We supply orthopaedic workshops from a catalogue, and they fit our arms to people who have lost a hand. We need a left, medium-size myoelectric hand on a lockable bending wrist with a quick-disconnect coupling.

1. Volume: 1,000 a year. This is a premium product. Function and reliability come before cost, but a workshop must be able to service it.
2. Arm coupling (fixed): the arm's ring takes a 36 mm coupling and locks on twenty 2.4 mm balls, centred 6.2 mm above the tooth face. Its insert has ten teeth for gaps 5.6 mm wide and 2.4 mm deep with 30° flanks. Turning the hand on against its end stop, with up to 5 N m, releases it.
3. Supply (fixed): 7.4 V pack, 6.5 to 8.2 V, through a four-pole coaxial plug carrying plus, minus, open and close.
4. Size: at most 195 mm from tooth face to longest fingertip with the hand half open, and 90 mm across the palm. Mass at most 560 g without glove.
5. Grip: 105 N at the fingertips, at least 90 mm opening, and closing from fully open within 0.5 s. The grip must hold without current.
6. Loads: a held object of 5 kg in any wrist position; 15 N m at the wrist's bending joint from a loaded tray; 250 N from a handle in the closed fingers; 450 N leaning on the fist; a stumble onto the open fingers.
7. Wrist, set by the other hand: at least 300° of rotation in steps no coarser than 20°, and 35° of bending each way, locking in steps no coarser than 25°.
8. The hand must notice a load change at the thumb tip, so that it can tighten on a slipping object. The wearer must be able to open it and switch it off without the arm's signals.
9. It needs a natural five-finger form, soft to touch, under a cosmetic glove. It meets dust and sweat every day.
10. Life: one million full-force grips.

The designer's answer:

Coordinates: z runs from the tooth face to the fingertips, x across the palm toward the little finger, and the palm looks to −y.

**What the grip asks of the drive**

1. *Torque.* The grip acts 67 mm from the finger axis: 105 N × 67 mm = 7.0 N m. On the thumb it acts with a lever of 55.5 mm, or 5.8 N m. Through the link near pinch this adds about 6.5 N m to the fingers. With friction I size the drive for 14.5 N m.

2. *One motor for all digits.* Index and middle finger form a rigid pair on one toothed sector. A steel link turns the thumb the other way. A motor for each side would add another 27 g and a second reducer to a hand that has little mass to spare. Ring and little finger are passive and follow on a bow of 3 mm spring wire from the middle finger.

3. *Motor across the palm.* A 17 × 26 mm coreless motor standing along the hand, with a 22 mm reducer above it, needs 48 mm. Only 42.5 mm lie between the housing's foot and the finger axis. Laid side by side along x, motor and reducer fit a housing 57 mm wide.

**Fast closing and high force from 13 mN m**

4. *Two speeds.* Fully open to pinch is 47°. One ratio of 1,976:1 gives the force, but at 8,600 rpm it turns the fingers at 26°/s and takes 1.8 s. One ratio of 395:1 closes in 0.36 s but grips with only about 25 N. So a planetary stage runs as a block while the hand is free and changes to 5:1 under load. A bronze cage, dragged by a disc spring, slips at about 50 N mm. The ring gear then wedges on three rollers.

5. *First reduction.* A 10:24 belt drives a friction planetary of 1 + 17.5/1.5 = 12.7:1. A toothed stage of that ratio with a 12-tooth sun of module 0.3 would need a 140-tooth ring, 42 mm across. The friction stage fits the 22 mm drum. Its ring is 0.05 mm undersize and presses the rollers on the sun.

6. *Motor margin.* 14.5 N m / (65 × 0.88) = 253 N mm. With 60 N mm for cage and lock drag, 313 / (30.4 × 0.88) = 11.7 mN m at the motor, against 13 at stall.

7. *Holding without current.* A self-locking worm stays below 50 % efficiency. In place of either 88 % half of the train it would ask over 18 mN m of the motor. Instead, sprung rollers wedge at 8° between a cam and the drum whenever the load drives back. The motor side frees them first and then turns the cam.

8. *Overload.* Sixteen balls in 60° cones under 376 N at 9 mm radius hold 376 × 1.73 × 9 = 5.9 N m, against 14.5/3 = 4.8 at full grip. When the hand is open, the sector's rim meets a buttress on the housing, so a stumble bypasses the teeth. The toothed rim runs on under the middle finger, which makes it 19 mm wide.

**A wrist that locks with wires through its middle**

9. *Bending lock.* A friction clamp with four faces at 10 mm radius and μ = 0.15 needs 15 / (4 × 0.15 × 0.010) = 2.5 kN, too much for a finger-operated lock. Two sprung bolts at 12.5 mm radius enter notches in both cheeks of a rocker. Each cheek puts 15 / (4 × 0.0125) = 300 N on a bolt. At the relieved half section that is 300 / 5.7 = 53 MPa in shear. Pressing the slider 3.2 mm brings the reliefs under the cheeks. There are five positions, 20° apart.

10. *Rotation.* The coupling's twenty balls also serve as the bearing. Eight sprung balls click into 24 seats, and a 2 mm pin ends the 340° travel: 5 N m / 10.9 mm = 459 N, or 146 MPa in shear.

11. *Wires.* The pivot screws stop 12.6 mm apart, so the leads cross the bending axis at its centre. A service coil lies in the hollow stub above. The coaxial socket is the slip ring for rotation.

**Sensing, switching and skin**

12. *Sensor and key.* An 11 mm force sensor sits in the thumb's head. A key on the back cuts the motor bridge directly and, after a long press, opens the hand and switches it off. The board's plugs have 6, 8, 3 and 2 ways, so the sensor's plug cannot enter the key's socket.

13. *Skin.* A silicone shell, 1.8 mm thick, gives the five-finger form. Its bead is stretched 3 % on the base plate. A silicone bellows covers the wrist.

**How the pieces are made for 1,000 a year**

- Housings: 6061, milled. Die castings would still need every bearing and gear bore machined, and the volume does not carry the tools.
- Digits, yoke, coupling body and base plate: 7075, milled or turned.
- Output gears and clutch hub: 16MnCr5, hobbed or turned and case-hardened. Friction parts, cam and ring gear: 100Cr6, hardened through and ground.
- Lock bolts, rocker and link: stainless 420, hardened.
- Bushes and shift cage: phosphor bronze, turned.
- Ball cage, collar and knobs: acetal, injection moulded. Shell, guard and fingertip caps: silicone, pressed.
- Bought: motor with encoder, belt, three ball bearings, disc springs, balls, rollers, pins, socket and sensor.

**Assembly and service**

1. Build the coupling and drop in its detents. Add yoke, rocker with union nut, pivot screws, slider and socket.
2. Fill the drum from both ends: cam, cage and ring gear from one, lock rollers and friction stage from the other.
3. Put planet carrier, drum, motor and belt into the drive housing. Add the pinion shaft and close the side housing.
4. Join fingers, sector, link and thumb on the bench. Lower them in and fit both axles.
5. Press the pin into the base plate's stub. Fit clutch, boards, gear cover, trim and base plate.
6. Line the pin up with the rocker's notch and hold the hand so while the union nut draws it in, for the pin enters only in the last turn and a half. Tighten the nut to 25 N m, with low-strength threadlocker on its thread. Snap on the guard, fix the finger bow and pull on the shell.

For service the shell comes off first. The gear cover then opens with three screws and gives access to the clutch.

**Check against the brief**

- Volume: the processes suit 1,000 a year. Service: the clutch is easy to reach, but motor and belt lie behind the side housing, and the motor comes out only once its bonded pulley is drawn off. A workshop must still try this. Cost: not costed.
- Coupling: met in its sizes, with 36 mm, twenty 2.4 mm balls at 6.2 mm and ten gaps of 5.6 × 2.4 mm with 30° flanks; its release is to be tested on the arm. Plug: the socket has the four poles, but its fit isn't shown, and the plug's sizes must be had from you. Supply from 6.5 to 8.2 V: to be tested with the control board.
- Length 195 mm: met, about 180. Width 90 mm: met, under 78.
- Mass 560 g: **missed**. My allowance was 507 g, but the pieces add up to an estimated 580 g even with pockets in the housings. These 20 g must come off, with whatever the wrist gains below: shell wall and steel pieces have to be worked through for it, and a thinner skin tears sooner.
- Grip 105 N: to be tested. The motor's torque at 6 V leaves 10 % in hand, but the friction stage must carry it on its preload.
- Opening 90 mm: met. It is 111 mm between the bare tips and about 100 over the skins.
- Closing in 0.5 s: 0.36 s at no-load speed; to be tested with the shell.
- Holding without current: 8° needs friction of tan 4° = 0.07 at each contact; to be tested in grease.
- 5 kg in any wrist position: **missed** at three of the five bends. With the forearm level, the 1.9 N m detent holds 5 kg up to a lever of 39 mm. At the fingertips the lever is 61 mm at 20° toward the palm, 94 mm at 40°, and 65 mm at 40° toward the back. At 94 mm the wrist clicks round at about 2 kg. So rotation needs a lock, opened by the other hand, for 5 × 9.81 × 0.094 = 4.6 N m. The lock passes this on, and the hand's own weight with it, to the coupling, which lets go at up to 5 N m and may then drop hand and load. So the lock must slip before the coupling lets go, at a torque still to be measured on the arm. Where that is too little for 5 kg, the miss remains with this coupling. The model below has none of the changes that this list still asks for, and all of them hold up its release.
- 15 N m at the bending joint: to be tested. The bolts see 53 MPa if both share the load, but the small ball races carry it too.
- Handle 250 N and fist 450 N: 6.1 and 10.9 N m at the finger axis with the hand shut, below the clutch's 17.6. Axle and fingers are to be tested. Both loads are **missed** on a wrist bent 40° toward the palm, where they put 20 and 35 N m on a bending joint sized for 15. The fist load is missed at 20° toward the palm and at 40° toward the back too, with 22 and 26 N m. The handle's 14.7 N m at 40° toward the back is too near 15 to count as met. Before both loads can be tested on a bent wrist, yoke, rocker and bolts must be sized anew for 35 N m, and for a stumble's 450 N × 130 mm = 59 N m, which at the ball races, 29 mm lower, is 450 N × 159 mm = 72 N m. The arm fixes the balls, so the races can only gain by closer grooves, and whether these and the arm's ring bear both loads must be tested.
- Stumble: **missed** at the wrist, where the 59 N m above meet a bending joint sized for 15. Fingers and buttress are to be tested: 450 N at the open tips would give 30 N m, or 3.6 kN on the buttress.
- Rotation 340° in 15° steps, bending 40° each way in 20° steps: met.
- 5 N m at the rotation stop: to be tested. The stop pin sees 146 MPa. With friction alone to carry this torque, the union nut could work loose and drop the hand. So a 1.5 mm pin keys the rocker to the stub: 5 N m / 15.75 mm = 317 N, or 180 MPa in shear. Low-strength threadlocker, which a workshop can still undo, secures the nut.
- Slip sensing: to be tested. Opening and switching off by key: to be tested with the controller's program.
- Five-finger form: met. Soft touch and the fit of the glove: to be tried on the first shells. Dust and sweat: to be tested, since the shell is the hand's only seal. The coupling lies outside it, so its detent springs, stop pin and balls, none of them specified as stainless, must become so.
- One million full grips: to be tested. The sector teeth are small and have a finite life, estimated at ten million.

design.py (build123d, millimetres) builds the pieces and their assembly, and ends with product, the parts list, where each made piece names the folder of its shop programs. Its other words: bodies: what moves as one, the first standing still; joins: how the copies of a body hold; joints: a tree, each at 0 in the pose drawn; after: joints that move first; holds_by: the pair that keeps a setting, or hand, or load; stops: copies that meet at the end of a range; loops: pins that close a linkage; couples: gears, screws, belts and cables; followers: pushed along until they touch; springs: their two ends; order: each copy with the way it comes from, and how far; show: about six seconds of the product at work; stands: false if it is held, hung or bolted down; mounted: what a wall, door or bench holds; along: threaded on before the wire is fixed; planet: wheels on a carrier; pushed: stays until it is moved on; slings: cloth or cord fast to two bodies; part_of: the larger machine; limbs: a latch, tab or flap that bends as part of its piece; yearly: how many are made in a year; spec: the ratings, loads, sizes and flows of such a product; drives: what moves each axis; tools: tool points with their payload; harnesses: wires and cables with their ends, holds and runs, cut to length; tolerances: datums, sizes and fits that matter, by piece. Part 1 of 4:

FILE: design.py
"""Myoelectric left hand, size M, on a lockable flexion wrist with quick-disconnect coupling.

z runs from the coupling's teeth to the fingertips, x toward the little finger; the palm looks to -y.
Drive: motor, belt, friction planetary stage, roller backlock, two-speed planetary stage, spur pair,
slip clutch, pinion, sector on the finger pair; a link turns the thumb the other way.
"""
import functools
import math

from build123d import *


# ---------------------------------------------------------------- fits and threads
PRESS, RUN, LEAD = 0.03, 0.04, 0.3  # interference of bushes, running play, lead-in chamfer
CLOSE_IN = 0.02  # a bush's bore is reamed so much over size, and closes when it is pressed in
SEAT, SLIP, BOND = 0.004, 0.008, 0.025  # a ball bearing is tight on one ring at most; the others slide, or are bonded
PITCH = {1.6: 0.35, 2: 0.4, 2.5: 0.45, 3: 0.5, 6: 0.75, 9: 0.75, 16: 0.5, 35: 0.75}
RUN_OUT = 2  # pitches of core hole under a blind thread
CSK = 2.24  # ISO 10642 head over thread diameter

# ---------------------------------------------------------------- quick-disconnect coupling
COUPLING_R = 18  # enters the arm's quick-disconnect socket ring
BALL_D, BALL_COUNT, BALL_R, BALL_Z = 2.4, 20, 17.3, 6.2
BALL_HOLE = BALL_D + 0.1
RACE_R, RACE_ARC, RACE_ANGLE, RACE_PLAY = 16.75, 1.3, 40, 0.01  # shoulder, groove radius, contact angle and play of the two races
CAGE_Z = (1.1, 7.7)
CROWN_R = 17.2  # over the teeth; the ledge above them keeps the cage on
CAGE_INSIDE = [(RACE_R + 0.08, CAGE_Z[1]), (RACE_R + 0.13, 2.9), (CROWN_R + 0.08, 2.9), (CROWN_R + 0.1, CAGE_Z[0])]
CROWN_TOP, CROWN_BORE, CROWN_TEETH = 6.1, 18.5, 10
CROWN_GAP = (5.6, 2.4, 30)  # width, depth and flank angle of the gaps between the teeth
CROWN_RECESS = (21, 3.05)
CROWN_HOLE, CROWN_HOLE_R, CROWN_HOLE_GAPS = (1, 1.2), 15, (2, 3, 7, 8)  # diameter and depth; for a pin wrench
BODY_Z, RING_TOP, BODY_TOP = 6.3, 10, 17
RING_BORE, COLLAR_BORE, PILOT_D = 30, 33, 17
COLLAR_R, LUG_R, LUG_Z, LUG_ANGLE, COLLAR_TURN = 18.7, 20.2, (10.5, 12.2), 74, 44
SLEEVE_THREAD, SLEEVE_THREAD_Z = 16, 2
SOCKET_D, SOCKET_Z, SOCKET_FLANGE = 13, (0.3, 16.3), (17.5, 1.2)
HOOK_Z, HOOK_T, HOOK_W, BARB, YOKE_BORE = (9, BODY_TOP + 1.1), 0.8, 3, 0.4, 14.5  # the socket's snap hooks
ROTATION, DETENT_STEP = 170, 15
DETENT_R, DETENT_COUNT, DETENT_SEAT = 13, 8, 1.9  # 12 N a ball: the wrist clicks on at 1.9 N m
DETENT_Z = CROWN_TOP - DETENT_SEAT / 2 + BALL_D / math.sqrt(2)
DETENT_SPRING = {"wire": 0.45, "outer": 2.3, "active_coils": 13, "free_length": 11.4, "fitted_length": 8.95}
STOP_R, STOP_ANGLE, STOP_D, STOP_WAY, STOP_DEPTH = 10.9, 22.5, 2, 2.2, 1.3
YOKE_SCREWS, YOKE_SCREW_Z = [(x, y) for x in (-5.5, 5.5) for y in (-9.3, 9.3)], 20

# ---------------------------------------------------------------- flexion joint
FLEX_Z, FLEXION, LOCK_STEP = 35.5, 40, 20
YOKE_R, YOKE_FLAT, YOKE_LEDGE, YOKE_FLOOR, YOKE_SILL = 18, 16.5, 21.3, 22.7, 27
EAR_X, EAR_R, SHOULDER_ANGLE = 9.1, 5.3, 39
YOKE_BEVEL, YOKE_BEVEL_Z = 60, 20.7  # below the shoulders, toward palm and back
EAR_HOLES, EAR_HOLE = [(-5.3, 32.3), (5.3, 32.3)], (1.5, 2)
CHEEK_X, CHEEK_R = (6.5, 9), 12
BOLT_D, BOLT_RADIUS, BOLT_ANGLE, SLIDE = 3.5, 12.5, 50, 3.2
BOLT_Y = BOLT_RADIUS * math.sin(math.radians(BOLT_ANGLE))
BOLT_Z = FLEX_Z - BOLT_RADIUS * math.cos(math.radians(BOLT_ANGLE))
BOLT_FLAT, BOLT_TONGUE = BOLT_RADIUS - CHEEK_R - 0.2, 1.5  # reliefs and tongues lie so far from the bolt's axis; the tongues' length
BOLT_RELIEFS = [(CHEEK_X[0] - SLIDE - 0.3, CHEEK_X[0] - 0.4), (-CHEEK_X[1] - SLIDE - 0.3, -CHEEK_X[1])]
SLIDER_SPRINGS, SLIDER_SPRING_X = [(-4.5, 24.5), (4.5, 24.5)], -10.5
SLIDER_SPRING = {"wire": 0.3, "outer": 3, "active_coils": 9, "free_length": 16.5, "fitted_length": 11.4}  # the two give 4.1 N locked, 6.6 N pressed
KNOB_W, KNOB_Z, KNOB_T, KNOB_CROWN, KNOB_BORE = 25.6, (21.8, 30.6), 4.4, 55, 4.4
KNOB_HOLLOW, KNOB_FLOOR = 2.2, BOLT_TONGUE - 0.1
KNOB_FLOAT = (0.15, 0.1)  # round a tongue and at its flat: the spacing of the bolts may be 0.25 off
PIVOT_THREAD, PIVOT_D, PIVOT_HEAD, PIVOT_SEAT, PIVOT_KEY, WRIST_BUSH_D = 6, 4, 7.5, 15, 3, 5.5
STUB_THREAD, STUB_Z, STUB_BORE = 35, 43.5, 29
NUT_Z, NUT_LIP, NUT_BAND, NUT_R, NUT_NOTCHES = (41, 48), 42.2, 46, 20, 12
ROCKER_R = 15.4
STUB_PIN, STUB_PIN_AT, STUB_PIN_Z = (1.5, 4), (15.75, 0), NUT_LIP + 0.2  # keys the rocker to the stub, so that no torque reaches the nut

# ---------------------------------------------------------------- base plate and electronics
SQUARE, SQUARE_R, SQUARE_Z = 36, 21, 48.5  # for the holding fixture
FLANGE_R, FLANGE_Z, NECK_R, FOOT_Z = 26.8, (51, 53.5), 24, 56.5
BAY_R, BAY_Z = 21.5, 52.1
FOOT_SCREWS = [(x, y) for x in (-10, 10) for y in (-18.7, 18.7)]
BOARD_T, BOARD_R, BOARD_Y, BOARD_Z = 0.8, 20.5, (-8, 11), FOOT_Z - 0.3
BOARD_SCREWS = [(-14, -2), (11.4, -2)]
BUTTON, BUTTON_W, BUTTON_FLANGE = (-5, 67.5), 13.6, (15.6, 0.6)
KEY_OUTLINE = [(-7.8, 63.5, 1.6), (8.1, 63.5, 1.6), (8.1, 75.9, 1.6), (3.3, 75.9, 1.6), (3.3, 72.5, 1), (-7.8, 72.5, 1.6)]
KEY_SCREW, KEY_FLOOR = (5.7, 73.4), 18
KEY_LEAD_X, THUMB_LEAD_X, LEAD_GROOVE, CLAMP_Z, CLAMP_RIB = 2, -5.2, (4.4, 2.4), 66, 1.2
TRIM_T = 1.2
SURROUND_SCREWS = [(-15.2, 63.5), (-15.2, 72)]
PALM_COVER_SCREWS = [(-10.5, 66.5), (1, 60.5)]
BACK_POCKET, BACK_POCKET_FLOOR, BACK_HOLE = (-7, 1.2, 76.8), 17.2, (3.6, 84)  # beside the surround's tongue: from x, to x, from z


def polar(radius, angle, centre=(0, 0)):
    return centre[0] + radius * math.cos(math.radians(angle)), centre[1] + radius * math.sin(math.radians(angle))


def around(radius, count, start=0):
    return [polar(radius, start + 360 / count * k) for k in range(count)]


DETENTS = [p for start in (0, -DETENT_STEP) for p in around(DETENT_R, DETENT_COUNT // 2, start)]  # in pairs between the yoke screws
CROWN_HOLES = [polar(CROWN_HOLE_R, 360 / CROWN_TEETH * k) for k in CROWN_HOLE_GAPS]
BODY_POCKETS, BODY_POCKET_D = [polar(11, a) for a in (144, 211, 324)], 5  # for lightness
NOTCHES = [polar(BOLT_RADIUS, 270 + a, (0, FLEX_Z)) for a in range(-BOLT_ANGLE - FLEXION, BOLT_ANGLE + FLEXION + 1, LOCK_STEP)]
CROWN_RACE, RING_RACE = (polar(RACE_ARC - BALL_D / 2 - RACE_PLAY, side * RACE_ANGLE, (BALL_R, BALL_Z)) for side in (1, -1))  # the grooves' centres (r, z)

# ---------------------------------------------------------------- gearing: (module, teeth, shift, pressure angle, addendum)
SECTOR_GEAR, SECTOR_PINION = (0.5, 42, -0.6, 25, 1), (0.5, 14, 0.6, 25, 0.8)  # 1670 MPa at full grip, which the flanks bear ten million times
CLUTCH_GEAR, CARRIER_PINION = (0.5, 52, -0.4, 25, 1), (0.5, 12, 0.4, 25, 0.8)
SUN_GEAR, PLANET_GEAR, RING_GEAR = ((0.3, teeth, 0, 20, 1) for teeth in (12, 18, 48))
BACKLASH, FORCE_GEAR, SECTOR_RATIO = 0.03, 1 + RING_GEAR[1] / SUN_GEAR[1], SECTOR_GEAR[1] / SECTOR_PINION[1]
SUN_D, ROLLER_D, TRACK_PRELOAD = 1.5, 8, 0.05  # friction stage
TRACK_D, ROLLER_R = SUN_D + 2 * ROLLER_D, (SUN_D + ROLLER_D) / 2
BELT_PITCH, BELT_TEETH, BELT_SPAN, BELT_W, BELT_LAND, BELT_BACK = 2, 38, 20.52, 3, 0.254, 0.376  # 2 mm round-tooth belt
MOTOR_TEETH, SUN_PULLEY_TEETH, PULLEY_GROOVE = 10, 24, (1.3, 0.78)


def centres(a, b):
    return a[0] * (a[1] + b[1]) / 2


def tip_radius(gear):
    return gear[0] * (gear[1] / 2 + gear[2] + gear[4])


PLANET_R = centres(SUN_GEAR, PLANET_GEAR)

# ---------------------------------------------------------------- axes across the palm: (y, z)
FINGER_AXIS, THUMB_AXIS = (11.5, 99), (-31, 94)
PINION_WAY, REDUCER_WAY, MOTOR_WAY = 262, 196.2, -45.5  # each axis as seen from the one before
REDUCER_TURN, PINION_TURN = REDUCER_WAY - 180, PINION_WAY - 180
PINION_AXIS = polar(centres(SECTOR_GEAR, SECTOR_PINION), PINION_WAY, FINGER_AXIS)
REDUCER_AXIS = polar(centres(CLUTCH_GEAR, CARRIER_PINION), REDUCER_WAY, PINION_AXIS)
MOTOR_AXIS = polar(BELT_SPAN, MOTOR_WAY, REDUCER_AXIS)
FINGER_CRANK, THUMB_CRANK, DRIVE_PIN = (13.3, 103), (12, -47), (6.8, 68)  # radius and angle
FINGER_PIN, THUMB_PIN = polar(*FINGER_CRANK, FINGER_AXIS), polar(*THUMB_CRANK, THUMB_AXIS)
LINK_L, LINK_T, LINK_PINS = math.dist(FINGER_PIN, THUMB_PIN), 4, (3, 4)
LINK_JOURNAL = 5  # the link pin between the fingers
LINK_EYES = [(0, LINK_PINS[0] + 0.03), (LINK_L, LINK_JOURNAL)]
FORK_FLOOR = 5.8
OPEN, PINCH, SHUT = -31, 16, 20  # the finger pair's travel from the resting pose; the shell's tips meet at PINCH, the bare ones at SHUT
SECTOR_TEETH, SECTOR_HUB_R, SECTOR_RIM_R = 9, 5, 7  # the toothed rim runs on under the middle finger
SECTOR_WAY, SECTOR_SPREAD = PINION_WAY + 180 / SECTOR_GEAR[1], 180 / SECTOR_GEAR[1] * SECTOR_TEETH
SECTOR_PIN = polar(DRIVE_PIN[0], DRIVE_PIN[1] - SECTOR_WAY)
BUTTRESS_WAY, BUTTRESS_R, BUTTRESS_CREST = SECTOR_WAY - SECTOR_SPREAD + OPEN, (7.2, 11.3), (-0.3, 100.4, 3)  # the open hand's stop

# ---------------------------------------------------------------- housing: stations along x
MID_X, HUB_W, FINGER_W = -12, 12, 7
FINGER_X = [MID_X + side * (HUB_W + FINGER_W) / 2 for side in (-1, 1)]
LINK_SHOULDER = (HUB_W + CSK * 2.5 - LINK_JOURNAL + RUN) / 2  # from the link pin's middle to where its journal meets a finger's countersink
SIDE_X, THUMB_EAR_X, SPLIT_X, STEP_X, SLOT_X, WEB_X = -30, -23, -18.2, -14, -5.8, -1.3
FINGER_GAP = (FINGER_X[0] - FINGER_W / 2 - 0.2, FINGER_X[1] + FINGER_W / 2 + 0.2)
EAR_END, WALL_X, BLOCK_X, COVER_X, BULGE_X = 8, 11.5, 14, 21.5, 27.1
BULGE_R, COVER_BOSS_R, COVER_BOSS_X = 10.4, 7.4, 25.4  # round the clutch, and round the cover bearing
HALF_DEPTH = 21
SIDE_CREASE, SIDE_BEVEL = -6, 19  # the side housing's face leans in toward the thumb from this y
SIDE_KNEE, SIDE_TAPER = 75, 20  # and toward the wrist from this z
SIDE_FACET, SIDE_FACET_TILT = (25.5, 215), 22  # the corner between the two, by radius and angle at the foot
HOUSING_SCREWS, HOUSING_SCREW_X = [(14.2, 77), (-16.6, 71), (-11, 62.5)], -12.2
FOOT_POCKET, LEAD_WAY_Z, LEAD_NOTCH_X = (-11, 6, -9, -1.3, 2.1), 67.2, 7
HOUSING_DOWELS = [(-5.2, 60.5), (16.3, 82.6)]
COVER_SCREWS, COVER_SCREW_X = [(-13.7, 75.4), (-9.6, 89.4), (17.9, 71.2)], 18
COVER_DOWELS = [(-14.5, 83.5), (-6, 71.5)]
DOWEL_SLIP_D, DOWEL_SLIP_DEPTH = 2.02, 3.6  # side housing and gear cover slide onto the drive housing's dowels
AXLE_D, BUSH_D, BUSH_L, RECESS_D, RECESS_X = 5, 7, 9.5, 10.5, -27.7
CLIP_T, CLIP_GROOVE_D, CLIP_GROOVE_W = 0.6, 4.8, 0.8  # DIN 471
THUMB_AXLE_X, AXLE_LOCK_X = (-20.2, WEB_X), 4.6
AXLE_FLAT, AXLE_FLAT_W = 2, 3  # the set screw's seat on the finger axle: from the axis, and along it
EAR_SCREW = (-31.7, 88.7)  # closes the grease hole to the thumb's hub
CAP_SPAN, CAP_WAY, CAP_R, CAP_X = 6, 255, 3.6, -27.5
CAP_SCREW = polar(CAP_SPAN, CAP_WAY, REDUCER_AXIS)

# ---------------------------------------------------------------- drive: stations along x
MOTOR_D, MOTOR_L, MOTOR_X, MOTOR_PILOT, MOTOR_SCREW_R, SHAFT_D = 17, 26, -15.2, 6, 5, 2
BELT_X, BELT_FLOOR, BELT_SET = -20.55, -23, 0.2  # the motor slides so far each way to set the belt
SIDE_POCKETS = {  # for lightness, beside the belt: each floor, and the centres of its corners
    BELT_FLOOR: [(-8, 68.2), (1, 61.6), (8, 61.6), (1.5, 71), (-10.5, 71.5)], -27: [(1.5, 73), (8.5, 73), (8, 76.5), (1.5, 79)],
    -25: [(-8, 68.2), (8.5, 68.2), (8.5, 73), (1.5, 73)], -26.5: [(-8, 87.3), (0.5, 87.3)]}
SUN_BORE, SUN_NOSE = 2.5, (0.1, 0.8)  # the pulley's bore; the taper that opens the rollers
PULLEY_SEAT, SUN_JOURNAL = SUN_BORE + 0.015, SHAFT_D - SLIP
DRUM_D, DRUM_BORE, DRUM_MOUTH, DRUM_X = 22, 18, 20, (SPLIT_X, 3.6)
DRUM_LOCK_X, DRUM_LOCK_DEPTH, DRUM_LOCK_WAY = -5.9, 0.8, 90 - REDUCER_WAY
DRUM_SCREW = (DRUM_LOCK_X, REDUCER_AXIS[0])
TRACK_OD, TRACK_X, WASHER_T = 19.7, (-17.9, -12.8), 0.3
TRACK_LUG_R, TRACK_LUG_W, TRACK_LUG_X = 10.8, 3, -16.4
ROLLER_X, ROLLER_PIN = (-17.8, -12.8), 3
DRIVER_X, CAM_PILOT = (-12.7, -10.7), 3
# Backlock and ring gear wedge rollers of one size, under springs of two sizes, between their ramps and the drum's bore
WEDGE_D, WEDGE_L, WEDGE_ANGLE = 3, 3, 8
WEDGE_SPRING = {"wire": 0.2, "outer": 2.4, "active_coils": 4, "free_length": 6.4, "fitted_length": 4}  # 0.9 N
WEDGE_R = (DRUM_BORE - WEDGE_D) / 2
WEDGE_SPREAD = math.degrees(math.asin((WEDGE_D + WEDGE_SPRING["fitted_length"]) / 2 / WEDGE_R))  # from a spring's middle to its roller
RAMP = WEDGE_R * math.cos(math.radians(WEDGE_ANGLE)) - WEDGE_D / 2
ARMS, CLAW_R = (0, 120, 240), DRUM_BORE / 2 - 0.15
LOCK_RAMPS = [arm + side * (WEDGE_SPREAD - WEDGE_ANGLE) for arm in ARMS for side in (-1, 1)]
LOCK_X, LOCK_ARM, LOCK_CREST, LOCK_SPRING_R = (DRIVER_X[1], -7.6), 4.6, 5.45, 6.7
LOCK_CLAW = WEDGE_SPRING["fitted_length"] / 2 + WEDGE_D + 0.25  # a claw frees its roller after 2 degrees, and drives the cam after 9
DRAG_D, DRAG_FLATS, DRAG_SPRING = 5, 4.2, (10, 5.2, 0.25, 0.4)  # outside, bore, thickness, fitted height (0.55 free): 48 N, so the cage slips at 50 N mm
DRAG_X = LOCK_X[1] + 0.9
DRAG_CLIP_X = DRAG_X + WASHER_T + DRAG_SPRING[3]
SHIFT_X, SHIFT_HUB_R, SHIFT_LOBE, SHIFT_NOSE_R, SHIFT_ROLLER_R = (-5.2, -2.1), 6.2, 2.2, 6.75, RAMP + WEDGE_D / 2 + 0.03
SHIFT_PLAY, SHIFT_LAG = 6, 12  # degrees each way until a claw's nose meets its roller, and until its foot meets the hub
SHIFT_SPRING = {"wire": 0.15, "outer": 1.4, "active_coils": 11, "free_length": 5.8, "fitted_length": 4.2}  # 0.2 to 0.56 N, 620 MPa at most
SHIFT_POCKET_W, SHIFT_POCKET_X, SHIFT_POCKET_WAY = 1.6, -4.1, 111  # the springs' pockets: width, floor, and angle to the roller's radius
RING_X, RING_FLOOR, RING_GROOVE_D = (-0.3, 3.4), -1.1, 15.4
PLANET_X, PLANET_PIN = (-1, 3.3), 3
CARRIER_X, CARRIER_D, DRUM_FLOOR = (3.5, 6.4), 14.6, 6.6
GEAR_X, GEAR_END, OUTER_BEARING_X = 14.3, 20.1, 20.4
PINION_D, SIDE_JOURNAL, PINION_FLANGE = 5.5, AXLE_D - 0.06, (8.2, 0.8)  # the side journal's play takes up the offset between the housings
HUB_FLANGE, HUB_D, HUB_END, SHAFT_FLATS, FLATS_END, SHAFT_END, FLATS_RUN_OUT = (21, 15.8), 9, 25.8, 4.5, 23, 24, 3
PEG_D, PEG_R, PEG_WAY, PEG_X = 4, 6.8, 64, 11.8  # the shut hand's stop
CLUTCH_BALLS, CLUTCH_R = 16, 9
CLUTCH_SEAT, CLUTCH_CONE, CLUTCH_PILOT = 2.2, 60, 1.2  # a seat's rim, angle and pilot hole: the ball rises 0.7 out of it
CLUTCH_SEATS = around(CLUTCH_R, CLUTCH_BALLS, PEG_WAY - PINION_TURN + 180 / CLUTCH_BALLS)
CLUTCH_APEX_X = HUB_FLANGE[1] - CLUTCH_SEAT / 2 / math.tan(math.radians(CLUTCH_CONE / 2))
CLUTCH_BALL_X = CLUTCH_APEX_X + BALL_D / 2 / math.sin(math.radians(CLUTCH_CONE / 2))
PRESSURE_X, PRESSURE_D, PRESSURE_T = CLUTCH_BALL_X + BALL_D / 2, 20, 1
# The discs are 1.2 high when free and press with 376 N; a click takes them to 72 % of their cone, 0.7 short of a flat stack.
# They hold 5.9 N m without any friction, and the nut is set on a gauge for 6.5; the full grip asks 5
DISC_SPRING, DISCS = (18, 9.2, 0.7, 0.98), 5
DISC_H = DISC_SPRING[3]
CLUTCH_NUT_X = PRESSURE_X + PRESSURE_T + DISCS * DISC_H
HUB_THREAD_X = 22.5
BEARINGS = {"Sun": (2, 5, 2.5), "Carrier": (8, 12, 3.5), "Cover": (5, 13, 4)}
CARRIER_NECK, CARRIER_END = DRUM_FLOOR + 2.8, OUTER_BEARING_X + BEARINGS["Cover"][2]
PINION_X = (SPLIT_X + 0.1, FINGER_GAP[1] - 0.1)

# ---------------------------------------------------------------- digits: (y, z, corner radius) from their axes
FINGER_BACK = [(6.5, -6.5, 6.45), (6.3, 12, 40), (4.6, 45, 9)]
FINGER_FRONT = [(-4.4, 42, 8), (-3.8, 24, 12), (-7.6, 16, 6), (-6.5, -6.5, 6.45)]
FINGER_RECESS = [(-1.9, 21, 2.3), (3.7, 21, 2.3), (2.9, 44.2, 6), (-14.4, 55.6, 1.7), (-17, 52.8, 1.7), (-2.6, 42.8, 8)]
TIP_ROOT, TIP_WAY, TIP_DEPTH = (-23.5, 60), 156, 7.4
TANG_L, TANG_W, TIP_CAP_L, TIP_CAP_D, TIP_CAP_W = 11, 4, 17, 8.2, 10
THUMB_FRONT = [(-0.5, 6, 5), (-6, 7.5, 12), (-16.6, 15.5, 30), (-26.9, 29, 12)]
THUMB_BACK = [(-34.2, 41, 5), (-32.9, 29, 12), (-22.2, 11, 40), (-10, -2.5, 15), (-2, -5.5, 6), (8.6, -13.3, 3), (12.6, -8.9, 3), (4.6, 3.2, 5)]
THUMB_W, THUMB_STEP = 10, 11  # the blade's width, and the radius at which it begins
PAD_AT, PAD_TILT, PAD_D, PAD_T = (-33.2, 44.8), 42, 14, 2.8  # both fingertip caps meet it when the hand is shut
PAD_ROOM = (PAD_D + 0.6, PAD_T + 1.3)  # for the head, in the shell
SENSOR_D, SENSOR_DEPTH, SENSOR_PROUD, SENSOR_TAIL = 11, 1.5, 1.2, (3.2, 5.4, 1.2)
THUMB_GROOVE, THUMB_GROOVE_W, THUMB_GROOVE_X = [(-30.8, 39.6), (-29.9, 29), (-19.5, 13.2), (-10.5, 3.5), (-6.5, -7)], 2.7, 3

# ---------------------------------------------------------------- guard: (r, z) at palm and back, (r, z) over the knobs, rounding
GUARD_WAVE, GUARD_TURN = 72, 6
GUARD_BEAD_R = 17.8  # both beads are stretched by 5 %: on the collar, and on the nut's smooth neck behind its wrench band
GUARD_OUTSIDE = [
    (20.2, 12.2, 20.2, 12.2, 0), (25.4, 12.9, 25.4, 12.8, 0.5), (27, 24.7, 26.6, 17.3, 1), (21.8, 25.4, 21.8, 18, 0.35),
    (21.8, 26.3, 21.8, 18.9, 0.35), (27.4, 26.9, 28.8, 19.3, 1.1), (27.4, 29.9, 29, 31.4, 1.1), (21.8, 30.5, 21.8, 31.9, 0.35),
    (21.8, 31.4, 21.8, 32.8, 0.35), (27.3, 31.9, 27.4, 33.4, 0.6), (26.7, 35, 26.7, 36.4, 0.8), (21.8, 35.9, 21.8, 36.8, 0.35),
    (21.8, 36.8, 21.8, 37.7, 0.35), (25.8, 37.7, 25.8, 38.2, 0.8), (25.6, 41, 25.6, 41.3, 0.8), (21.8, 42, 21.8, 42.2, 0.6), (21.8, NUT_Z[1], 21.8, NUT_Z[1], 0)]
GUARD_INSIDE = [
    *((GUARD_BEAD_R, z, GUARD_BEAD_R, z, 0) for z in (LUG_Z[1], 15.2)), (23.8, 14.6, 23.8, 14.6, 0), (24.6, 23.8, 24.2, 16.4, 0), (20.8, 24.6, 20.8, 17.2, 0),
    (20.8, 27.1, 20.8, 19.8, 0), (24.4, 27.7, 26.4, 20.3, 0), (24.4, 29.1, 26.4, 30.6, 0), (20.8, 29.6, 20.8, 31, 0), (20.8, 32.3, 20.8, 33.7, 0),
    (24, 32.7, 24, 34.1, 0), (24, 34.3, 24, 35.5, 0), (20.8, 35.1, 20.8, 35.9, 0), (20.8, 37.5, 20.8, 38.5, 0), (23, 38.3, 23, 39, 0),
    (23, 40.3, 23, 40.6, 0), (19.7, 42.2, 19.7, 42.2, 0), (19.7, NUT_BAND, 19.7, NUT_BAND, 0), *((GUARD_BEAD_R, z, GUARD_BEAD_R, z, 0) for z in (NUT_BAND, NUT_Z[1]))]

# ---------------------------------------------------------------- shell: the control cage of its freeform skin
# Palm rows go round the hand from the thumb's side over the palm; a digit's row is (x, y, z, width, depth), and its tip comes last.
SHELL_WALL, CUFF_R, CUFF_BORE, CUFF_Z, GROOVE_Z, GROOVE_R = 1.8, 29, 52.4, 36.5, (50, 51), 28
SHELL_BEAD_R = 23.3  # stretched by 3 % on the base plate's neck, where it seals the hand
BOW_WIRE, BOW_BEND, BOW_W, BOW_SOCKET = 3, 3.75, 7.6, 4  # 60 N on either fingertip leave it straight
BOW_HOOK, BOW_DEPTH, BOW_PLAY = [(2.4, 18.8), (2.4, 10.3)], 5.5, 0.1  # its slot in the finger's flank, from the finger axis
BOW_SCREW = (17.3, FINGER_W / 2 - BOW_DEPTH + BOW_WIRE / 2)  # in the finger's front
RING_BOW = (16, [(7, 109), (8, 142), (-18, 160.5)])  # the loop's x, and its way up the finger
LITTLE_BOW = (34, [(7, 109), (5, 128), (-6.5, 144.3), (-17, 151)])
PALM_ROWS = [
    [(-29.6, 0.2, 55), (-28.5, -7.3, 55), (-24.6, -13.8, 55), (-19.5, -19.8, 55), (-14.1, -25, 55), (-7.5, -28.1, 55),
     (0, -29.3, 55), (7.6, -28.7, 55), (14.8, -25.9, 55), (21, -21.2, 55), (25.7, -15, 55), (28.6, -7.8, 55),
     (29.8, -0.1, 55), (29, 7.7, 55), (25.7, 14.7, 55), (21.1, 20.8, 55), (15.2, 26, 55), (7.8, 28.7, 55),
     (0, 29.6, 55), (-7.7, 28.6, 55), (-15, 25.9, 55), (-21.3, 21.2, 55), (-25.9, 14.9, 55), (-28.6, 7.7, 55)],
    [(-30.7, 0.2, 61), (-30.1, -7.7, 61), (-26.5, -15, 61), (-21, -21.2, 61), (-14.7, -26.2, 61), (-7.7, -29.2, 61),
     (0.1, -30.2, 61), (7.9, -29.6, 61), (15.3, -26.7, 61), (21.6, -21.9, 61), (26.4, -15.5, 61), (29.5, -8.3, 61),
     (30.8, -0.3, 61), (30.5, 7.8, 61), (28.9, 16.4, 61), (23.5, 22.7, 61), (15.8, 26.6, 61), (8, 29.2, 61),
     (0, 29.8, 61), (-7.9, 28.8, 61), (-15.6, 26.6, 61), (-22.7, 22.6, 61), (-28, 16.1, 61), (-30.1, 8.2, 61)],
    [(-32, 0.3, 68), (-31.8, -9.6, 68), (-28.6, -18.3, 68), (-21.6, -25.9, 68), (-13.1, -31.4, 68), (-3.7, -32.4, 68),
     (4.3, -31.5, 68), (11.6, -29, 68), (18.5, -24.9, 68), (24.2, -19.6, 68), (28.8, -13.2, 68), (31.2, -6.5, 68),
     (32.3, 0.3, 68), (31.2, 7.9, 68), (26.9, 14.4, 68), (22.2, 21.5, 68), (15.6, 26.9, 68), (8.2, 28.7, 68),
     (-0.1, 28.8, 68), (-8, 28, 68), (-16.5, 26.6, 68), (-24.9, 23.9, 68), (-31.1, 17.9, 68), (-32.5, 8.5, 68)],
    [(-33.4, -1.8, 79), (-33.2, -11.7, 79), (-30, -22.4, 77), (-22.4, -31.8, 75), (-13.1, -37.3, 75), (-2.5, -36.2, 75),
     (6.2, -33.1, 77), (13.5, -28.5, 79), (19.6, -23.8, 79), (25.3, -18.8, 79), (30.4, -13.1, 79), (34.2, -6.5, 79),
     (35.7, 0.6, 79), (35, 7.7, 79), (31.4, 15.4, 79), (24.7, 23.6, 79), (16.9, 28.1, 79), (8.4, 28.9, 79),
     (0, 27.7, 79), (-9, 26.3, 79), (-18.5, 25.8, 79), (-27.8, 24.1, 79), (-34.5, 17.6, 79), (-34.6, 7.2, 79)],
    [(-35, -2.6, 90.7), (-34.9, -13.9, 90.6), (-31.8, -27.3, 86.2), (-24.7, -38.3, 82.5), (-13.9, -43.5, 81.4), (-2.6, -41, 82.6),
     (7.2, -33.8, 86.6), (12.5, -26.5, 90.5), (17.2, -20.3, 91.9), (23.2, -16, 90.5), (29.2, -11.6, 90.4), (34.6, -6.1, 90.7),
     (38.1, 0.7, 91), (38.6, 8.7, 91.1), (35.1, 16.8, 90.7), (28.8, 24.5, 90.5), (20.2, 28.5, 90.8), (10, 28.4, 91),
     (1.2, 26.6, 90.9), (-8.9, 24.8, 90.8), (-18, 24.9, 91), (-27.8, 24.1, 91), (-34.5, 17.1, 90.8), (-35.4, 7.2, 90.6)],
]
KNUCKLE_ROWS = [
    [(-33, -1.5, 100), (-26.5, -9, 102.5), (-13, -12, 103), (-0.5, -12.5, 103), (10, -14, 99.5), (18, -10, 99.5), (27, -7.5, 100),
     (34, -4, 101.5), (39, 1.5, 102), (40, 8, 102), (37, 15.5, 102), (31, 21.5, 101.5), (23, 25, 102), (14, 26, 102),
     (4, 25.5, 102), (-5, 24.5, 101.5), (-14, 25, 102), (-24.5, 25, 102), (-34, 19, 101.5), (-35.5, 8, 100.5)],
    [(-30, 2, 110.5), (-23, -2.5, 111), (-12, -3, 112), (-2, -3.5, 112.5), (7, -3, 111), (15, -3.5, 110.5), (24.5, -3.5, 109.5),
     (33.5, -3, 108.5), (39.5, 1, 109), (41.5, 7.5, 109), (38.5, 14, 109), (32, 18.5, 109), (25.5, 19.5, 109.5), (15.5, 22.5, 111),
     (6, 22, 111), (-3, 24, 111.5), (-12, 22, 112), (-22, 24.5, 112), (-30.5, 19, 112), (-33, 9.5, 111.5)],
    [(-29, 3.5, 121), (-21.5, 0.5, 121), (-11.5, 2.5, 121), (-2, 1.5, 121), (7, 2.5, 120), (16, 0.5, 118), (25.5, 0, 115),
     (34, -2.5, 115), (40, 0.5, 115), (42, 6, 115), (40, 12, 115), (34.5, 15, 115), (25, 14.5, 114), (16, 19, 119),
     (7, 18, 118), (-2.5, 22, 121), (-12, 18, 119), (-21.5, 21, 121), (-29, 18, 121), (-31.5, 10, 121)],
]
THUMB_ROOT = [(-32.5, -15, 99), (-32, -29, 94.5), (-26, -42.5, 89), (-14.5, -49, 87),
              (-2.5, -44.5, 89.5), (5.5, -34, 94), (8.5, -22.5, 98)]
WEBS = [(-12, 10.5, 119), (7, 10.5, 118), (25, 7, 113)]
WEB_FILL, WEB_REACH = 1.5, 2.5  # the room stays so much further under the webs, where the skin is stretched most
INDEX_ROWS = [
    (-21.5, 11, 127, 19.5, 22), (-21.5, 10.5, 136, 20, 23.5), (-21.5, 8.5, 142, 20, 24), (-21.5, 3, 147, 19, 20.5),
    (-21.5, -5.5, 155, 17.5, 17.5), (-21.5, -13, 161, 16.5, 16), (-21.5, -24, 164, 17, 18.5), (-21.5, -31, 172, 12.5, 12), (-21.5, -36.5, 176.5)]
MIDDLE_ROWS = [
    (-2.5, 14.5, 127.5, 18, 20.5), (-2.5, 12, 137, 19, 22), (-2.5, 9.5, 143.5, 19.5, 21.5), (-2.5, 3, 149.5, 18.5, 19.5),
    (-2.5, -7, 155.5, 18, 17.5), (-2.5, -12.5, 161, 18, 16), (-2.5, -22, 162.5, 18.5, 16.5), (-2.5, -32.5, 169, 14.5, 11.5), (-2.5, -37.5, 173)]
RING_ROWS = [
    (16, 9, 123.5, 17, 18), (16, 9, 133.5, 17, 19), (16, 7, 140.5, 17.5, 20), (16.5, 2, 145.5, 17, 17),
    (16, -5.5, 151.5, 16, 15), (16, -9.5, 156, 16, 13.5), (16, -18.5, 159, 16.5, 14.5), (16, -28, 165, 12.5, 11), (16, -32, 170)]
LITTLE_ROWS = [
    (34, 6.5, 120.5, 16, 18), (34, 6, 127, 16, 18), (34, 1.5, 133, 14, 13.5), (34, -3.5, 140, 13.5, 12.5),
    (34, -7, 145.5, 13.5, 12.5), (34, -14, 148, 14, 12.5), (33.5, -20.5, 154, 10.5, 9), (34, -23.5, 158.5)]
THUMB_ROWS = [
    (-13.7, -41.9, 97, 26.5, 22.5), (-13.3, -49.9, 107, 20, 16.5), (-12.7, -60.3, 121, 20, 16.5), (-12.5, -63.2, 127.5, 21, 17.8),
    (-12, -63.5, 134, 22, 17.4), (-12, -67.3, 141.5, 19, 12.4), (-12, -72.5, 146, 12.5, 7), (-12, -76, 148)]


# ================================================================ sketches and features
CUT = Mode.SUBTRACT
WAYS = {"x": Vector(1, 0, 0), "y": Vector(0, 1, 0), "z": Vector(0, 0, 1)}


def plane(axis, level):
    """The sketch plane across an axis: (y, z) across x, (x, z) across y, (x, y) across z."""
    return {"x": Plane.YZ.offset(level), "y": Plane.XZ.offset(-level), "z": Plane.XY.offset(level)}[axis]


def closed(spans):
    """The face inside arcs (three points) and sharp corners (one point), joined by straight lines."""
    arcs = [Edge.make_three_point_arc(*s) for s in spans if len(s) == 3]
    return Face(Wire(arcs + [Edge.make_line(a[-1], b[0]) for a, b in zip(spans, spans[1:] + spans[:1])]))


def rounded(*corners):
    """A polygon of corners (u, v) or (u, v, radius)."""
    points, spans = [Vector(c[:2]) for c in corners], []
    for k, (corner, p) in enumerate(zip(corners, points)):
        radius = corner[2] if len(corner) > 2 else 0
        a, b = (points[k - 1] - p).normalized(), (points[(k + 1) % len(points)] - p).normalized()
        half = math.acos(a.dot(b)) / 2
        leg, rise = radius / math.tan(half), radius / math.sin(half) - radius
        spans.append([p + a * leg, p + (a + b).normalized() * rise, p + b * leg] if radius else [p])
    return closed(spans)


def wrapped(*circles):
    """The outline of a band laid anticlockwise round circles (u, v, radius); a negative radius lies outside it."""
    normals = [math.degrees(math.atan2(b[1] - a[1], b[0] - a[0]) - math.acos((a[2] - b[2]) / math.dist(a[:2], b[:2])))
               for a, b in zip(circles, circles[1:] + circles[:1])]
    spans = []
    for k, (*centre, radius) in enumerate(circles):
        sweep = (normals[k] - normals[k - 1]) % math.copysign(360, radius)
        spans.append([polar(radius, normals[k - 1] + sweep * f, centre) for f in ((0, 0.5, 1) if radius else (0,))])
    return closed(spans)


def window(u0, u1, v0, v1, radius=0):
    return rounded((u0, v0, radius), (u1, v0, radius), (u1, v1, radius), (u0, v1, radius))


def pad(centre, width, height, radius=0):
    return window(centre[0] - width / 2, centre[0] + width / 2, centre[1] - height / 2, centre[1] + height / 2, radius)


def disc(radius, centre=(0, 0)):
    return Pos(*centre) * Face(Wire.make_circle(radius))


def gear_outline(gear, backlash=BACKLASH, dedendum=1.25):
    """Involute teeth, the first one on +u."""
    module, teeth, shift, angle, _ = gear
    pressure, pitch = math.radians(angle), module * teeth / 2
    base, tip, root = pitch * math.cos(pressure), tip_radius(gear), pitch - module * (dedendum - shift)
    foot = max(base, root)

    def half(radius):
        roll = math.acos(base / max(radius, base))
        on_pitch = (module * (math.pi / 2 + 2 * shift * math.tan(pressure)) - backlash) / (2 * pitch)
        return math.degrees(on_pitch + math.tan(pressure) - pressure - math.tan(roll) + roll)

    spans, flank = [], (foot, (foot + tip) / 2, tip)
    for turn in (360 / teeth * k for k in range(teeth)):
        tooth = [[polar(r, turn - half(r)) for r in flank], [polar(r, turn + half(r)) for r in flank[::-1]]]
        spans += [[polar(root, turn - half(root))], *tooth, [polar(root, turn + half(root))]] if root < base else tooth
    return closed(spans)


def slab(axis, outline, start, end, mode=Mode.ADD):
    """Extrudes an outline between two stations."""
    extrude(plane(axis, start) * outline, amount=end - start, dir=WAYS[axis], mode=mode)


def turned(*corners, mode=Mode.ADD):
    """Revolves a section of corners (r, z) or (r, z, chamfer) about z."""
    points, section = [Vector(c[:2]) for c in corners], []
    for k, (corner, p) in enumerate(zip(corners, points)):
        neighbours = (points[k - 1], points[(k + 1) % len(points)])
        section += [p + (q - p).normalized() * corner[2] for q in neighbours] if len(corner) > 2 else [p]
    revolve(Plane.XZ * Face(Wire.make_polygon(section)), Axis.Z, mode=mode)


def holes(axis, places, d, mouth, floor, lead=0.0):
    """Holes along an axis, with a chamfer or countersink of that depth at the mouth."""
    for place in places:
        at = Plane(plane(axis, mouth).from_local_coords(place), z_dir=WAYS[axis] * (floor - mouth))
        add([Solid.make_cylinder(d / 2, abs(floor - mouth), at)] + ([Solid.make_cone(d / 2 + lead, d / 2, lead, at)] if lead else []), mode=CUT)


def tapped(axis, places, d, mouth, floor):
    """Blind threads with their core holes."""
    holes(axis, places, d - PITCH[d], mouth, floor + math.copysign(RUN_OUT * PITCH[d], floor - mouth))
    holes(axis, places, d, mouth, floor)


def countersunk(axis, places, d, mouth, floor):
    """Clearance holes for ISO 10642 screws."""
    holes(axis, places, d + 0.2, mouth, floor, (CSK * d - d - 0.2) / 2)


def sleeve(bore, outside, length, edge=0.15):
    with BuildPart() as part:
        turned((bore / 2, 0, edge), (outside / 2, 0, edge), (outside / 2, length, edge), (bore / 2, length, edge))
    return part.part


def washer(bore, outside, thickness):
    with BuildPart() as part:
        turned((bore / 2, 0), (outside / 2, 0), (outside / 2, thickness), (bore / 2, thickness))
    return part.part


def coil(spring):
    return washer(spring["outer"] - 2 * spring["wire"], spring["outer"], spring["fitted_length"])


def bent_wire(path, d):
    with BuildPart() as part:
        for edge in path:
            sweep(Plane(edge @ 0, z_dir=edge % 0) * disc(d / 2), edge, is_frenet=True)
    return part.part


# ================================================================ coupling
def make_crown():
    """Stands still with the arm: its teeth enter the coupling insert."""
    width, depth, flank = CROWN_GAP
    floor = width / 2 - depth * math.tan(math.radians(flank))
    ends = [STOP_ANGLE - ROTATION + 0.4, STOP_ANGLE, STOP_ANGLE + ROTATION - 0.4]
    with BuildPart() as part:
        turned((CROWN_RECESS[0] / 2, 0), (CROWN_R, 0), (CROWN_R, 2.8), (RACE_R, 2.8), (RACE_R, CROWN_TOP),
               (CROWN_BORE / 2, CROWN_TOP), (CROWN_BORE / 2, CROWN_RECESS[1], LEAD), (CROWN_RECESS[0] / 2, CROWN_RECESS[1]))
        revolve(Plane.XZ * disc(RACE_ARC, CROWN_RACE), Axis.Z, mode=CUT)
        gap = rounded((-width / 2, 0), (width / 2, 0), (floor, depth), (-floor, depth))
        for k in range(CROWN_TEETH):
            extrude(Rot(0, 0, 360 / CROWN_TEETH * k) * (plane("x", 9.5) * gap), amount=9, dir=(*polar(1, 360 / CROWN_TEETH * k), 0), mode=CUT)
        holes("z", CROWN_HOLES, CROWN_HOLE[0], depth, depth + CROWN_HOLE[1])
        with BuildSketch(Plane.XY.offset(CROWN_TOP)):  # the stop pin's way
            SlotArc(Edge.make_three_point_arc(*(polar(STOP_R, a) for a in ends)), STOP_WAY)
        extrude(amount=-STOP_DEPTH, mode=CUT)
        with Locations((0, 0, CROWN_TOP - DETENT_SEAT / 4)), PolarLocations(DETENT_R, 360 // DETENT_STEP):
            Cone(0, DETENT_SEAT / 2, DETENT_SEAT / 2, mode=CUT)
    return part.part


def make_ball_cage():
    with BuildPart() as part:
        turned((COUPLING_R, CAGE_Z[0]), (COUPLING_R - 0.07, CAGE_Z[1]), *CAGE_INSIDE)
        with Locations((0, 0, BALL_Z)), PolarLocations(BALL_R, BALL_COUNT):
            Sphere(BALL_HOLE / 2, mode=CUT)
            Cylinder(BALL_HOLE / 2, BALL_D, align=(Align.CENTER, Align.CENTER, Align.MIN), mode=CUT)
    return part.part


def make_race_ring():
    with BuildPart() as part:
        turned((RING_BORE / 2, BODY_Z), (RACE_R, BODY_Z), (RACE_R, CAGE_Z[1] + 0.1), (COUPLING_R, CAGE_Z[1] + 0.1),
               (COUPLING_R, RING_TOP, LEAD), (RING_BORE / 2, RING_TOP, LEAD))
        revolve(Plane.XZ * disc(RACE_ARC, RING_RACE), Axis.Z, mode=CUT)
    return part.part


def make_collar():
    """Its two lugs carry the guard."""
    with BuildPart() as part:
        turned((COLLAR_BORE / 2, RING_TOP), (17.6, RING_TOP), (17.6, LUG_Z[0]), (COLLAR_R + 0.04, LUG_Z[0]),
               (COLLAR_R - 0.04, BODY_TOP, 0.5), (COLLAR_BORE / 2 + 0.3, BODY_TOP), (COLLAR_BORE / 2, RING_TOP + 2.9))
        for turn in (0, 180):
            angles = (turn - LUG_ANGLE / 2, turn, turn + LUG_ANGLE / 2)
            slab("z", closed([[polar(LUG_R, a) for a in angles], [polar(COUPLING_R, a) for a in angles[::-1]]]), *LUG_Z)
    return part.part


def make_coupling_body():
    """Detent balls and springs drop in from above once the crown is on; the yoke closes their holes."""
    ring, collar, thread, pilot = (RING_BORE + PRESS) / 2, COLLAR_BORE / 2 + 0.04, SLEEVE_THREAD / 2, (PILOT_D - RUN) / 2
    with BuildPart() as part:
        turned((SOCKET_D / 2, SLEEVE_THREAD_Z, LEAD), (thread, SLEEVE_THREAD_Z, 0.4), (thread, BODY_Z - 1.1), (thread - 0.4, BODY_Z - 1.1),
               (thread - 0.4, BODY_Z), (ring, BODY_Z, LEAD), (ring, RING_TOP), (collar, RING_TOP, LEAD), (collar, BODY_TOP),
               (pilot, BODY_TOP), (pilot, BODY_TOP + 1, LEAD), (SOCKET_D / 2, BODY_TOP + 1))
        tapped("z", YOKE_SCREWS, 2.5, BODY_TOP, BODY_TOP - 5.7)
        holes("z", DETENTS, BALL_HOLE, BODY_TOP, BODY_Z, LEAD)
        holes("z", [polar(STOP_R, STOP_ANGLE)], STOP_D + 0.05, BODY_Z, 11)
        holes("z", BODY_POCKETS, BODY_POCKET_D, BODY_TOP, RING_TOP)
    return part.part

def make_crown_sleeve():
    """The crown turns on it and is kept by its head."""
    journal, seat = (CROWN_BORE - 0.06) / 2, SOCKET_Z[0] + SOCKET_FLANGE[1]
    with BuildPart() as part:
        turned((SOCKET_FLANGE[0] / 2 + 0.05, SOCKET_Z[0]), (10, SOCKET_Z[0], LEAD), (10, CROWN_RECESS[1] - 0.05), (journal, CROWN_RECESS[1] - 0.05),
               (journal, BODY_Z, LEAD), (SLEEVE_THREAD / 2, BODY_Z), (SLEEVE_THREAD / 2, seat), (SOCKET_FLANGE[0] / 2 + 0.05, seat))
        slab("z", pad((0, 0), 22, 1.8), 0, SOCKET_Z[0] + 0.8, CUT)  # for a face key
    return part.part


def make_coaxial_socket():
    """Takes the arm's four-pole coaxial plug, which is the slip ring of the wrist's rotation."""
    (bottom, top), (root, catch), r = SOCKET_Z, HOOK_Z, SOCKET_D / 2
    neck = r - HOOK_T - BARB - 0.1
    with BuildPart() as part:
        turned((r - HOOK_T, root), (r - 0.02, root), (r - 0.02, catch), (r + BARB, catch), (r - 0.2, catch + 1.5), (r - HOOK_T, catch + 1.5))
        slab("z", pad((0, 0), HOOK_W, 2 * SOCKET_D), root, catch + 2, Mode.INTERSECT)
        turned((4.5, bottom, 1), (SOCKET_FLANGE[0] / 2, bottom), (SOCKET_FLANGE[0] / 2, bottom + SOCKET_FLANGE[1]),
               (r + 0.02, bottom + SOCKET_FLANGE[1]), (r + 0.02, root), (neck, root), (neck, top, 0.5), (0, top), (0, top - 2), (4.5, top - 2))
    return part.part


def make_detent_spring():
    return coil(DETENT_SPRING)


# ================================================================ flexion joint
def make_yoke():
    apex = FLEX_Z + EAR_R / math.cos(math.radians(SHOULDER_ANGLE))
    eaves = apex - 20 * math.tan(math.radians(SHOULDER_ANGLE))
    with BuildPart() as part:
        turned((YOKE_BORE / 2, BODY_TOP + 1.1), (PILOT_D / 2, BODY_TOP + 1.1), (PILOT_D / 2, BODY_TOP, LEAD), (YOKE_R + 0.5, BODY_TOP, LEAD),
               (YOKE_R + 0.5, 19.5), (YOKE_R, 20.5), (YOKE_R, apex), (YOKE_BORE / 2, apex))
        slab("x", rounded((-20, 0), (20, 0), (20, eaves), (0, apex, EAR_R), (-20, eaves)), -20, 20, Mode.INTERSECT)  # the shoulders stop the nut
        for side in (-1, 1):
            foot, way = (side * YOKE_R, YOKE_BEVEL_Z), 90 + side * (90 - YOKE_BEVEL)
            slab("x", rounded(foot, polar(20, way, foot), (side * 25, apex)), -20, 20, CUT)
        slab("z", pad((0, 0), 2 * EAR_X, 40), YOKE_SILL, apex, CUT)
        slab("z", pad((0, 0), 2 * EAR_X, 24, 2.7), YOKE_FLOOR, apex, CUT)
        holes("x", [(-BOLT_Y, BOLT_Z), (BOLT_Y, BOLT_Z)], BOLT_D, -20, 20)
        holes("x", [(0, FLEX_Z)], PIVOT_THREAD, -20, 20)
        for side in (-1, 1):
            slab("x", window(-20, 20, YOKE_LEDGE, apex), side * YOKE_FLAT, side * 20, CUT)
            holes("x", [(0, FLEX_Z)], PIVOT_HEAD + 0.3, side * YOKE_FLAT, side * PIVOT_SEAT)
            holes("x", [(-BOLT_Y, BOLT_Z), (BOLT_Y, BOLT_Z)], BOLT_D + 0.5, side * YOKE_FLAT, side * 13.6)
            holes("x", EAR_HOLES, EAR_HOLE[0], side * YOKE_FLAT, side * (YOKE_FLAT - EAR_HOLE[1]))
        holes("x", SLIDER_SPRINGS, SLIDER_SPRING["outer"] + 0.2, -YOKE_FLAT, SLIDER_SPRING_X)
        holes("z", YOKE_SCREWS, 2.7, YOKE_FLOOR, BODY_TOP)
        holes("z", YOKE_SCREWS, 4.8, YOKE_FLOOR, YOKE_SCREW_Z)
    return part.part


def make_rocker():
    spigot, under = (STUB_BORE - 0.2) / 2, NUT_Z[0] + 0.2
    with BuildPart() as part:
        slab("x", wrapped((0, FLEX_Z, CHEEK_R), (CHEEK_R, under, 0), (-CHEEK_R, under, 0)), -CHEEK_X[1], CHEEK_X[1])
        for side in (-1, 1):
            holes("x", NOTCHES, BOLT_D + 0.1, side * CHEEK_X[1], 0, LEAD)
        holes("x", [(0, FLEX_Z)], WRIST_BUSH_D, -10, 10)
        slab("z", pad((0, 0), 2 * CHEEK_X[0], 30), 0, under, CUT)
        turned((6, under), (ROCKER_R, under), (ROCKER_R, NUT_LIP), (16.8, NUT_LIP), (16.8, STUB_Z), (spigot, STUB_Z),
               (spigot, STUB_Z + 1.5, LEAD), (spigot - 0.9, STUB_Z + 1.5), (spigot - 0.9, under + 1.2), (6, under + 1.2, 0.5))
        slab("z", wrapped(*((x, 0, (STUB_PIN[0] + 0.05) / 2) for x in (STUB_PIN_AT[0], STUB_THREAD / 2))), under, STUB_Z, CUT)  # the stub pin's notch
    return part.part


def make_union_nut():
    """Draws the rocker's flange against the stub with 25 N m."""
    thread = STUB_THREAD / 2
    with BuildPart() as part:
        turned((ROCKER_R + 0.1, NUT_Z[0]), (NUT_R, NUT_Z[0], LEAD), (NUT_R, NUT_BAND, LEAD), (NUT_R - 1.2, NUT_BAND), (NUT_R - 1.2, NUT_Z[1], LEAD),
               (thread, NUT_Z[1]), (thread, NUT_LIP + 1.6), (thread + 0.15, NUT_LIP + 1.6), (thread + 0.15, NUT_LIP), (ROCKER_R + 0.1, NUT_LIP))
        with BuildSketch(Plane.XY.offset(NUT_Z[0])):  # for a hook wrench
            with PolarLocations(NUT_R + 1, NUT_NOTCHES, 180 / NUT_NOTCHES):
                RectangleRounded(4, 4, 1.3)
        extrude(amount=NUT_BAND - NUT_Z[0], mode=CUT)
    return part.part


def make_wrist_bush():
    return sleeve(PIVOT_D + CLOSE_IN, WRIST_BUSH_D + PRESS, CHEEK_X[1] - CHEEK_X[0])


def make_pivot_screw():
    journal, thread = (PIVOT_D - RUN) / 2, PIVOT_THREAD / 2
    with BuildPart() as part:
        turned((0, CHEEK_X[0] - 0.2), (journal, CHEEK_X[0] - 0.2, LEAD), (journal, EAR_X + 0.1), (thread, EAR_X + 0.1, 0.5), (thread, PIVOT_SEAT - 1.3),
               (thread - 0.55, PIVOT_SEAT - 1.3), (thread - 0.55, PIVOT_SEAT), (PIVOT_HEAD / 2, PIVOT_SEAT), (PIVOT_HEAD / 2, YOKE_FLAT + 0.3, LEAD), (0, YOKE_FLAT + 0.3))
        hexagon_socket(PIVOT_KEY, YOKE_FLAT + 0.3, 2.5)
        holes("z", [(0, 0)], PIVOT_KEY - 0.05, YOKE_FLAT, YOKE_FLAT - 3)
    return part.part


def make_lock_bolt():
    """Sprung into a notch of both cheeks; pressed along, its two reliefs let them pass. Its tongues pass through the knobs and key it."""
    r, start, end = (BOLT_D - RUN) / 2, -YOKE_FLAT - SLIDE - BOLT_TONGUE, YOKE_FLAT + BOLT_TONGUE
    with BuildPart() as part:
        turned((0, start), (r, start, 0.15), (r, end, 0.15), (0, end))
        for span in (*BOLT_RELIEFS, (start, start + BOLT_TONGUE), (end - BOLT_TONGUE, end)):
            slab("y", window(BOLT_FLAT, BOLT_D, *span), -BOLT_D, BOLT_D, CUT)
        tapped("z", [(0, 0)], 2, end, end - 5.6)
        tapped("z", [(0, 0)], 2, start, start + 5.6)
    return part.part


def make_slider_spring():
    return coil(SLIDER_SPRING)


def make_knob():
    """It floats on the bolts: the screws are tight on the tongues' ends, and only the yoke's bores set the bolts' spacing."""
    low, high = (z - BOLT_Z for z in KNOB_Z)
    screws = [(-BOLT_Y, 0), (BOLT_Y, 0)]
    socket = (disc((BOLT_D - RUN) / 2 + KNOB_FLOAT[0]) & window(-BOLT_D, BOLT_FLAT + KNOB_FLOAT[1], -BOLT_D, BOLT_D)).face() + disc(1.2)
    with BuildPart() as part:
        extrude(window(-KNOB_W / 2, KNOB_W / 2, low, high, 3), amount=KNOB_T + 1, dir=(0, 0, 1), taper=1)
        slab("y", disc(KNOB_CROWN, (0, KNOB_T - KNOB_CROWN)), low - 1, high + 1, Mode.INTERSECT)
        fillet(part.faces().sort_by(Axis.Z)[-1].edges(), 0.6)
        extrude(window(-6.4, 6.4, low + 1, high - 1.5, 1.5), amount=KNOB_HOLLOW, dir=(0, 0, 1), taper=2, mode=CUT)
        for place in screws:
            slab("z", Pos(*place) * Rot(0, 0, 90 + math.copysign(BOLT_ANGLE, place[0])) * socket.face(), 0, KNOB_FLOOR, CUT)
        holes("z", screws, KNOB_BORE, KNOB_T, KNOB_FLOOR)
    return part.part


def wave(row):
    """One edge of a rib: it rises and falls twice round the guard."""
    points = []
    for angle in range(0, 360, 15):
        share = (1 - math.cos(math.pi * min(abs(angle % 180 - 90) / GUARD_WAVE, 1))) / 2
        points.append(Vector(*polar(row[0] + (row[2] - row[0]) * share, angle), row[1] + (row[3] - row[1]) * share))
    return Wire([Edge.make_spline(points, periodic=True, parameters=list(range(len(points) + 1)))])


def wavy_faces(rows):
    """Lofts the flanks between the rows, and the roundings at them."""
    faces, last = [], rows[0]
    for before, row, after in zip(rows, rows[1:], rows[2:] + rows[-1:]):
        bend = [row]
        if row[4]:
            a, b = ([p + (q - p) * row[4] / math.dist(row[i:i + 2], other[i:i + 2]) for i in (0, 2) for p, q in zip(row[i:i + 2], other[i:i + 2])]
                    for other in (before, after))
            bend = [a, [(p + 2 * c + q) / 4 for p, c, q in zip(a, row, b)], b]
            faces += Shell.make_loft([wave(r) for r in bend]).faces()
        faces += Shell.make_loft([wave(last), wave(bend[0])], ruled=True).faces()
        last = bend[-1]
    return faces


def make_guard():
    """A bellows from the collar to the union nut, where its bead snaps behind the wrench band; the knobs are pressed through its wide rib."""
    rims = [Face(wave(GUARD_OUTSIDE[k]), [wave(GUARD_INSIDE[k])]) for k in (0, -1)]
    with BuildPart() as part:
        add(Solid(Shell(wavy_faces(GUARD_OUTSIDE) + wavy_faces(GUARD_INSIDE) + rims)), clean=False)
    return part.part


# ================================================================ housing
def make_base_plate():
    thread = STUB_THREAD / 2
    with BuildPart() as part:
        turned((STUB_BORE / 2, STUB_Z, LEAD), (thread, STUB_Z, 0.5), (thread, SQUARE_Z - 1.3), (thread - 0.6, SQUARE_Z - 1.3), (thread - 0.6, SQUARE_Z),
               (SQUARE_R, SQUARE_Z), (SQUARE_R, FLANGE_Z[0]), (FLANGE_R, FLANGE_Z[0], LEAD), (FLANGE_R, FLANGE_Z[1], LEAD), (NECK_R, FLANGE_Z[1]),
               (NECK_R, FOOT_Z, LEAD), (16.3, FOOT_Z), (16.3, SQUARE_Z + 1.8), (STUB_BORE / 2, SQUARE_Z))
        with BuildSketch(Plane.XY.offset(SQUARE_Z)):
            Circle(FLANGE_R)
            Rectangle(SQUARE, SQUARE, mode=CUT)
        extrude(amount=FLANGE_Z[0] - SQUARE_Z, mode=CUT)
        with BuildSketch(Plane.XY.offset(BAY_Z)) as bay:  # for the control board
            Circle(BAY_R)
            with Locations(*FOOT_SCREWS):
                Circle(3.5, mode=CUT)
            fillet([v for v in bay.vertices() if abs(v.Y) > 1], 2.2)
        extrude(amount=FOOT_Z - BAY_Z, mode=CUT)
        holes("z", [STUB_PIN_AT], STUB_PIN[0], STUB_Z, STUB_PIN_Z + STUB_PIN[1] + 0.1)
        holes("z", FOOT_SCREWS, 2.7, SQUARE_Z, FOOT_Z)
        holes("z", FOOT_SCREWS, 4.8, SQUARE_Z, FLANGE_Z[1] - 1)
    return part.part
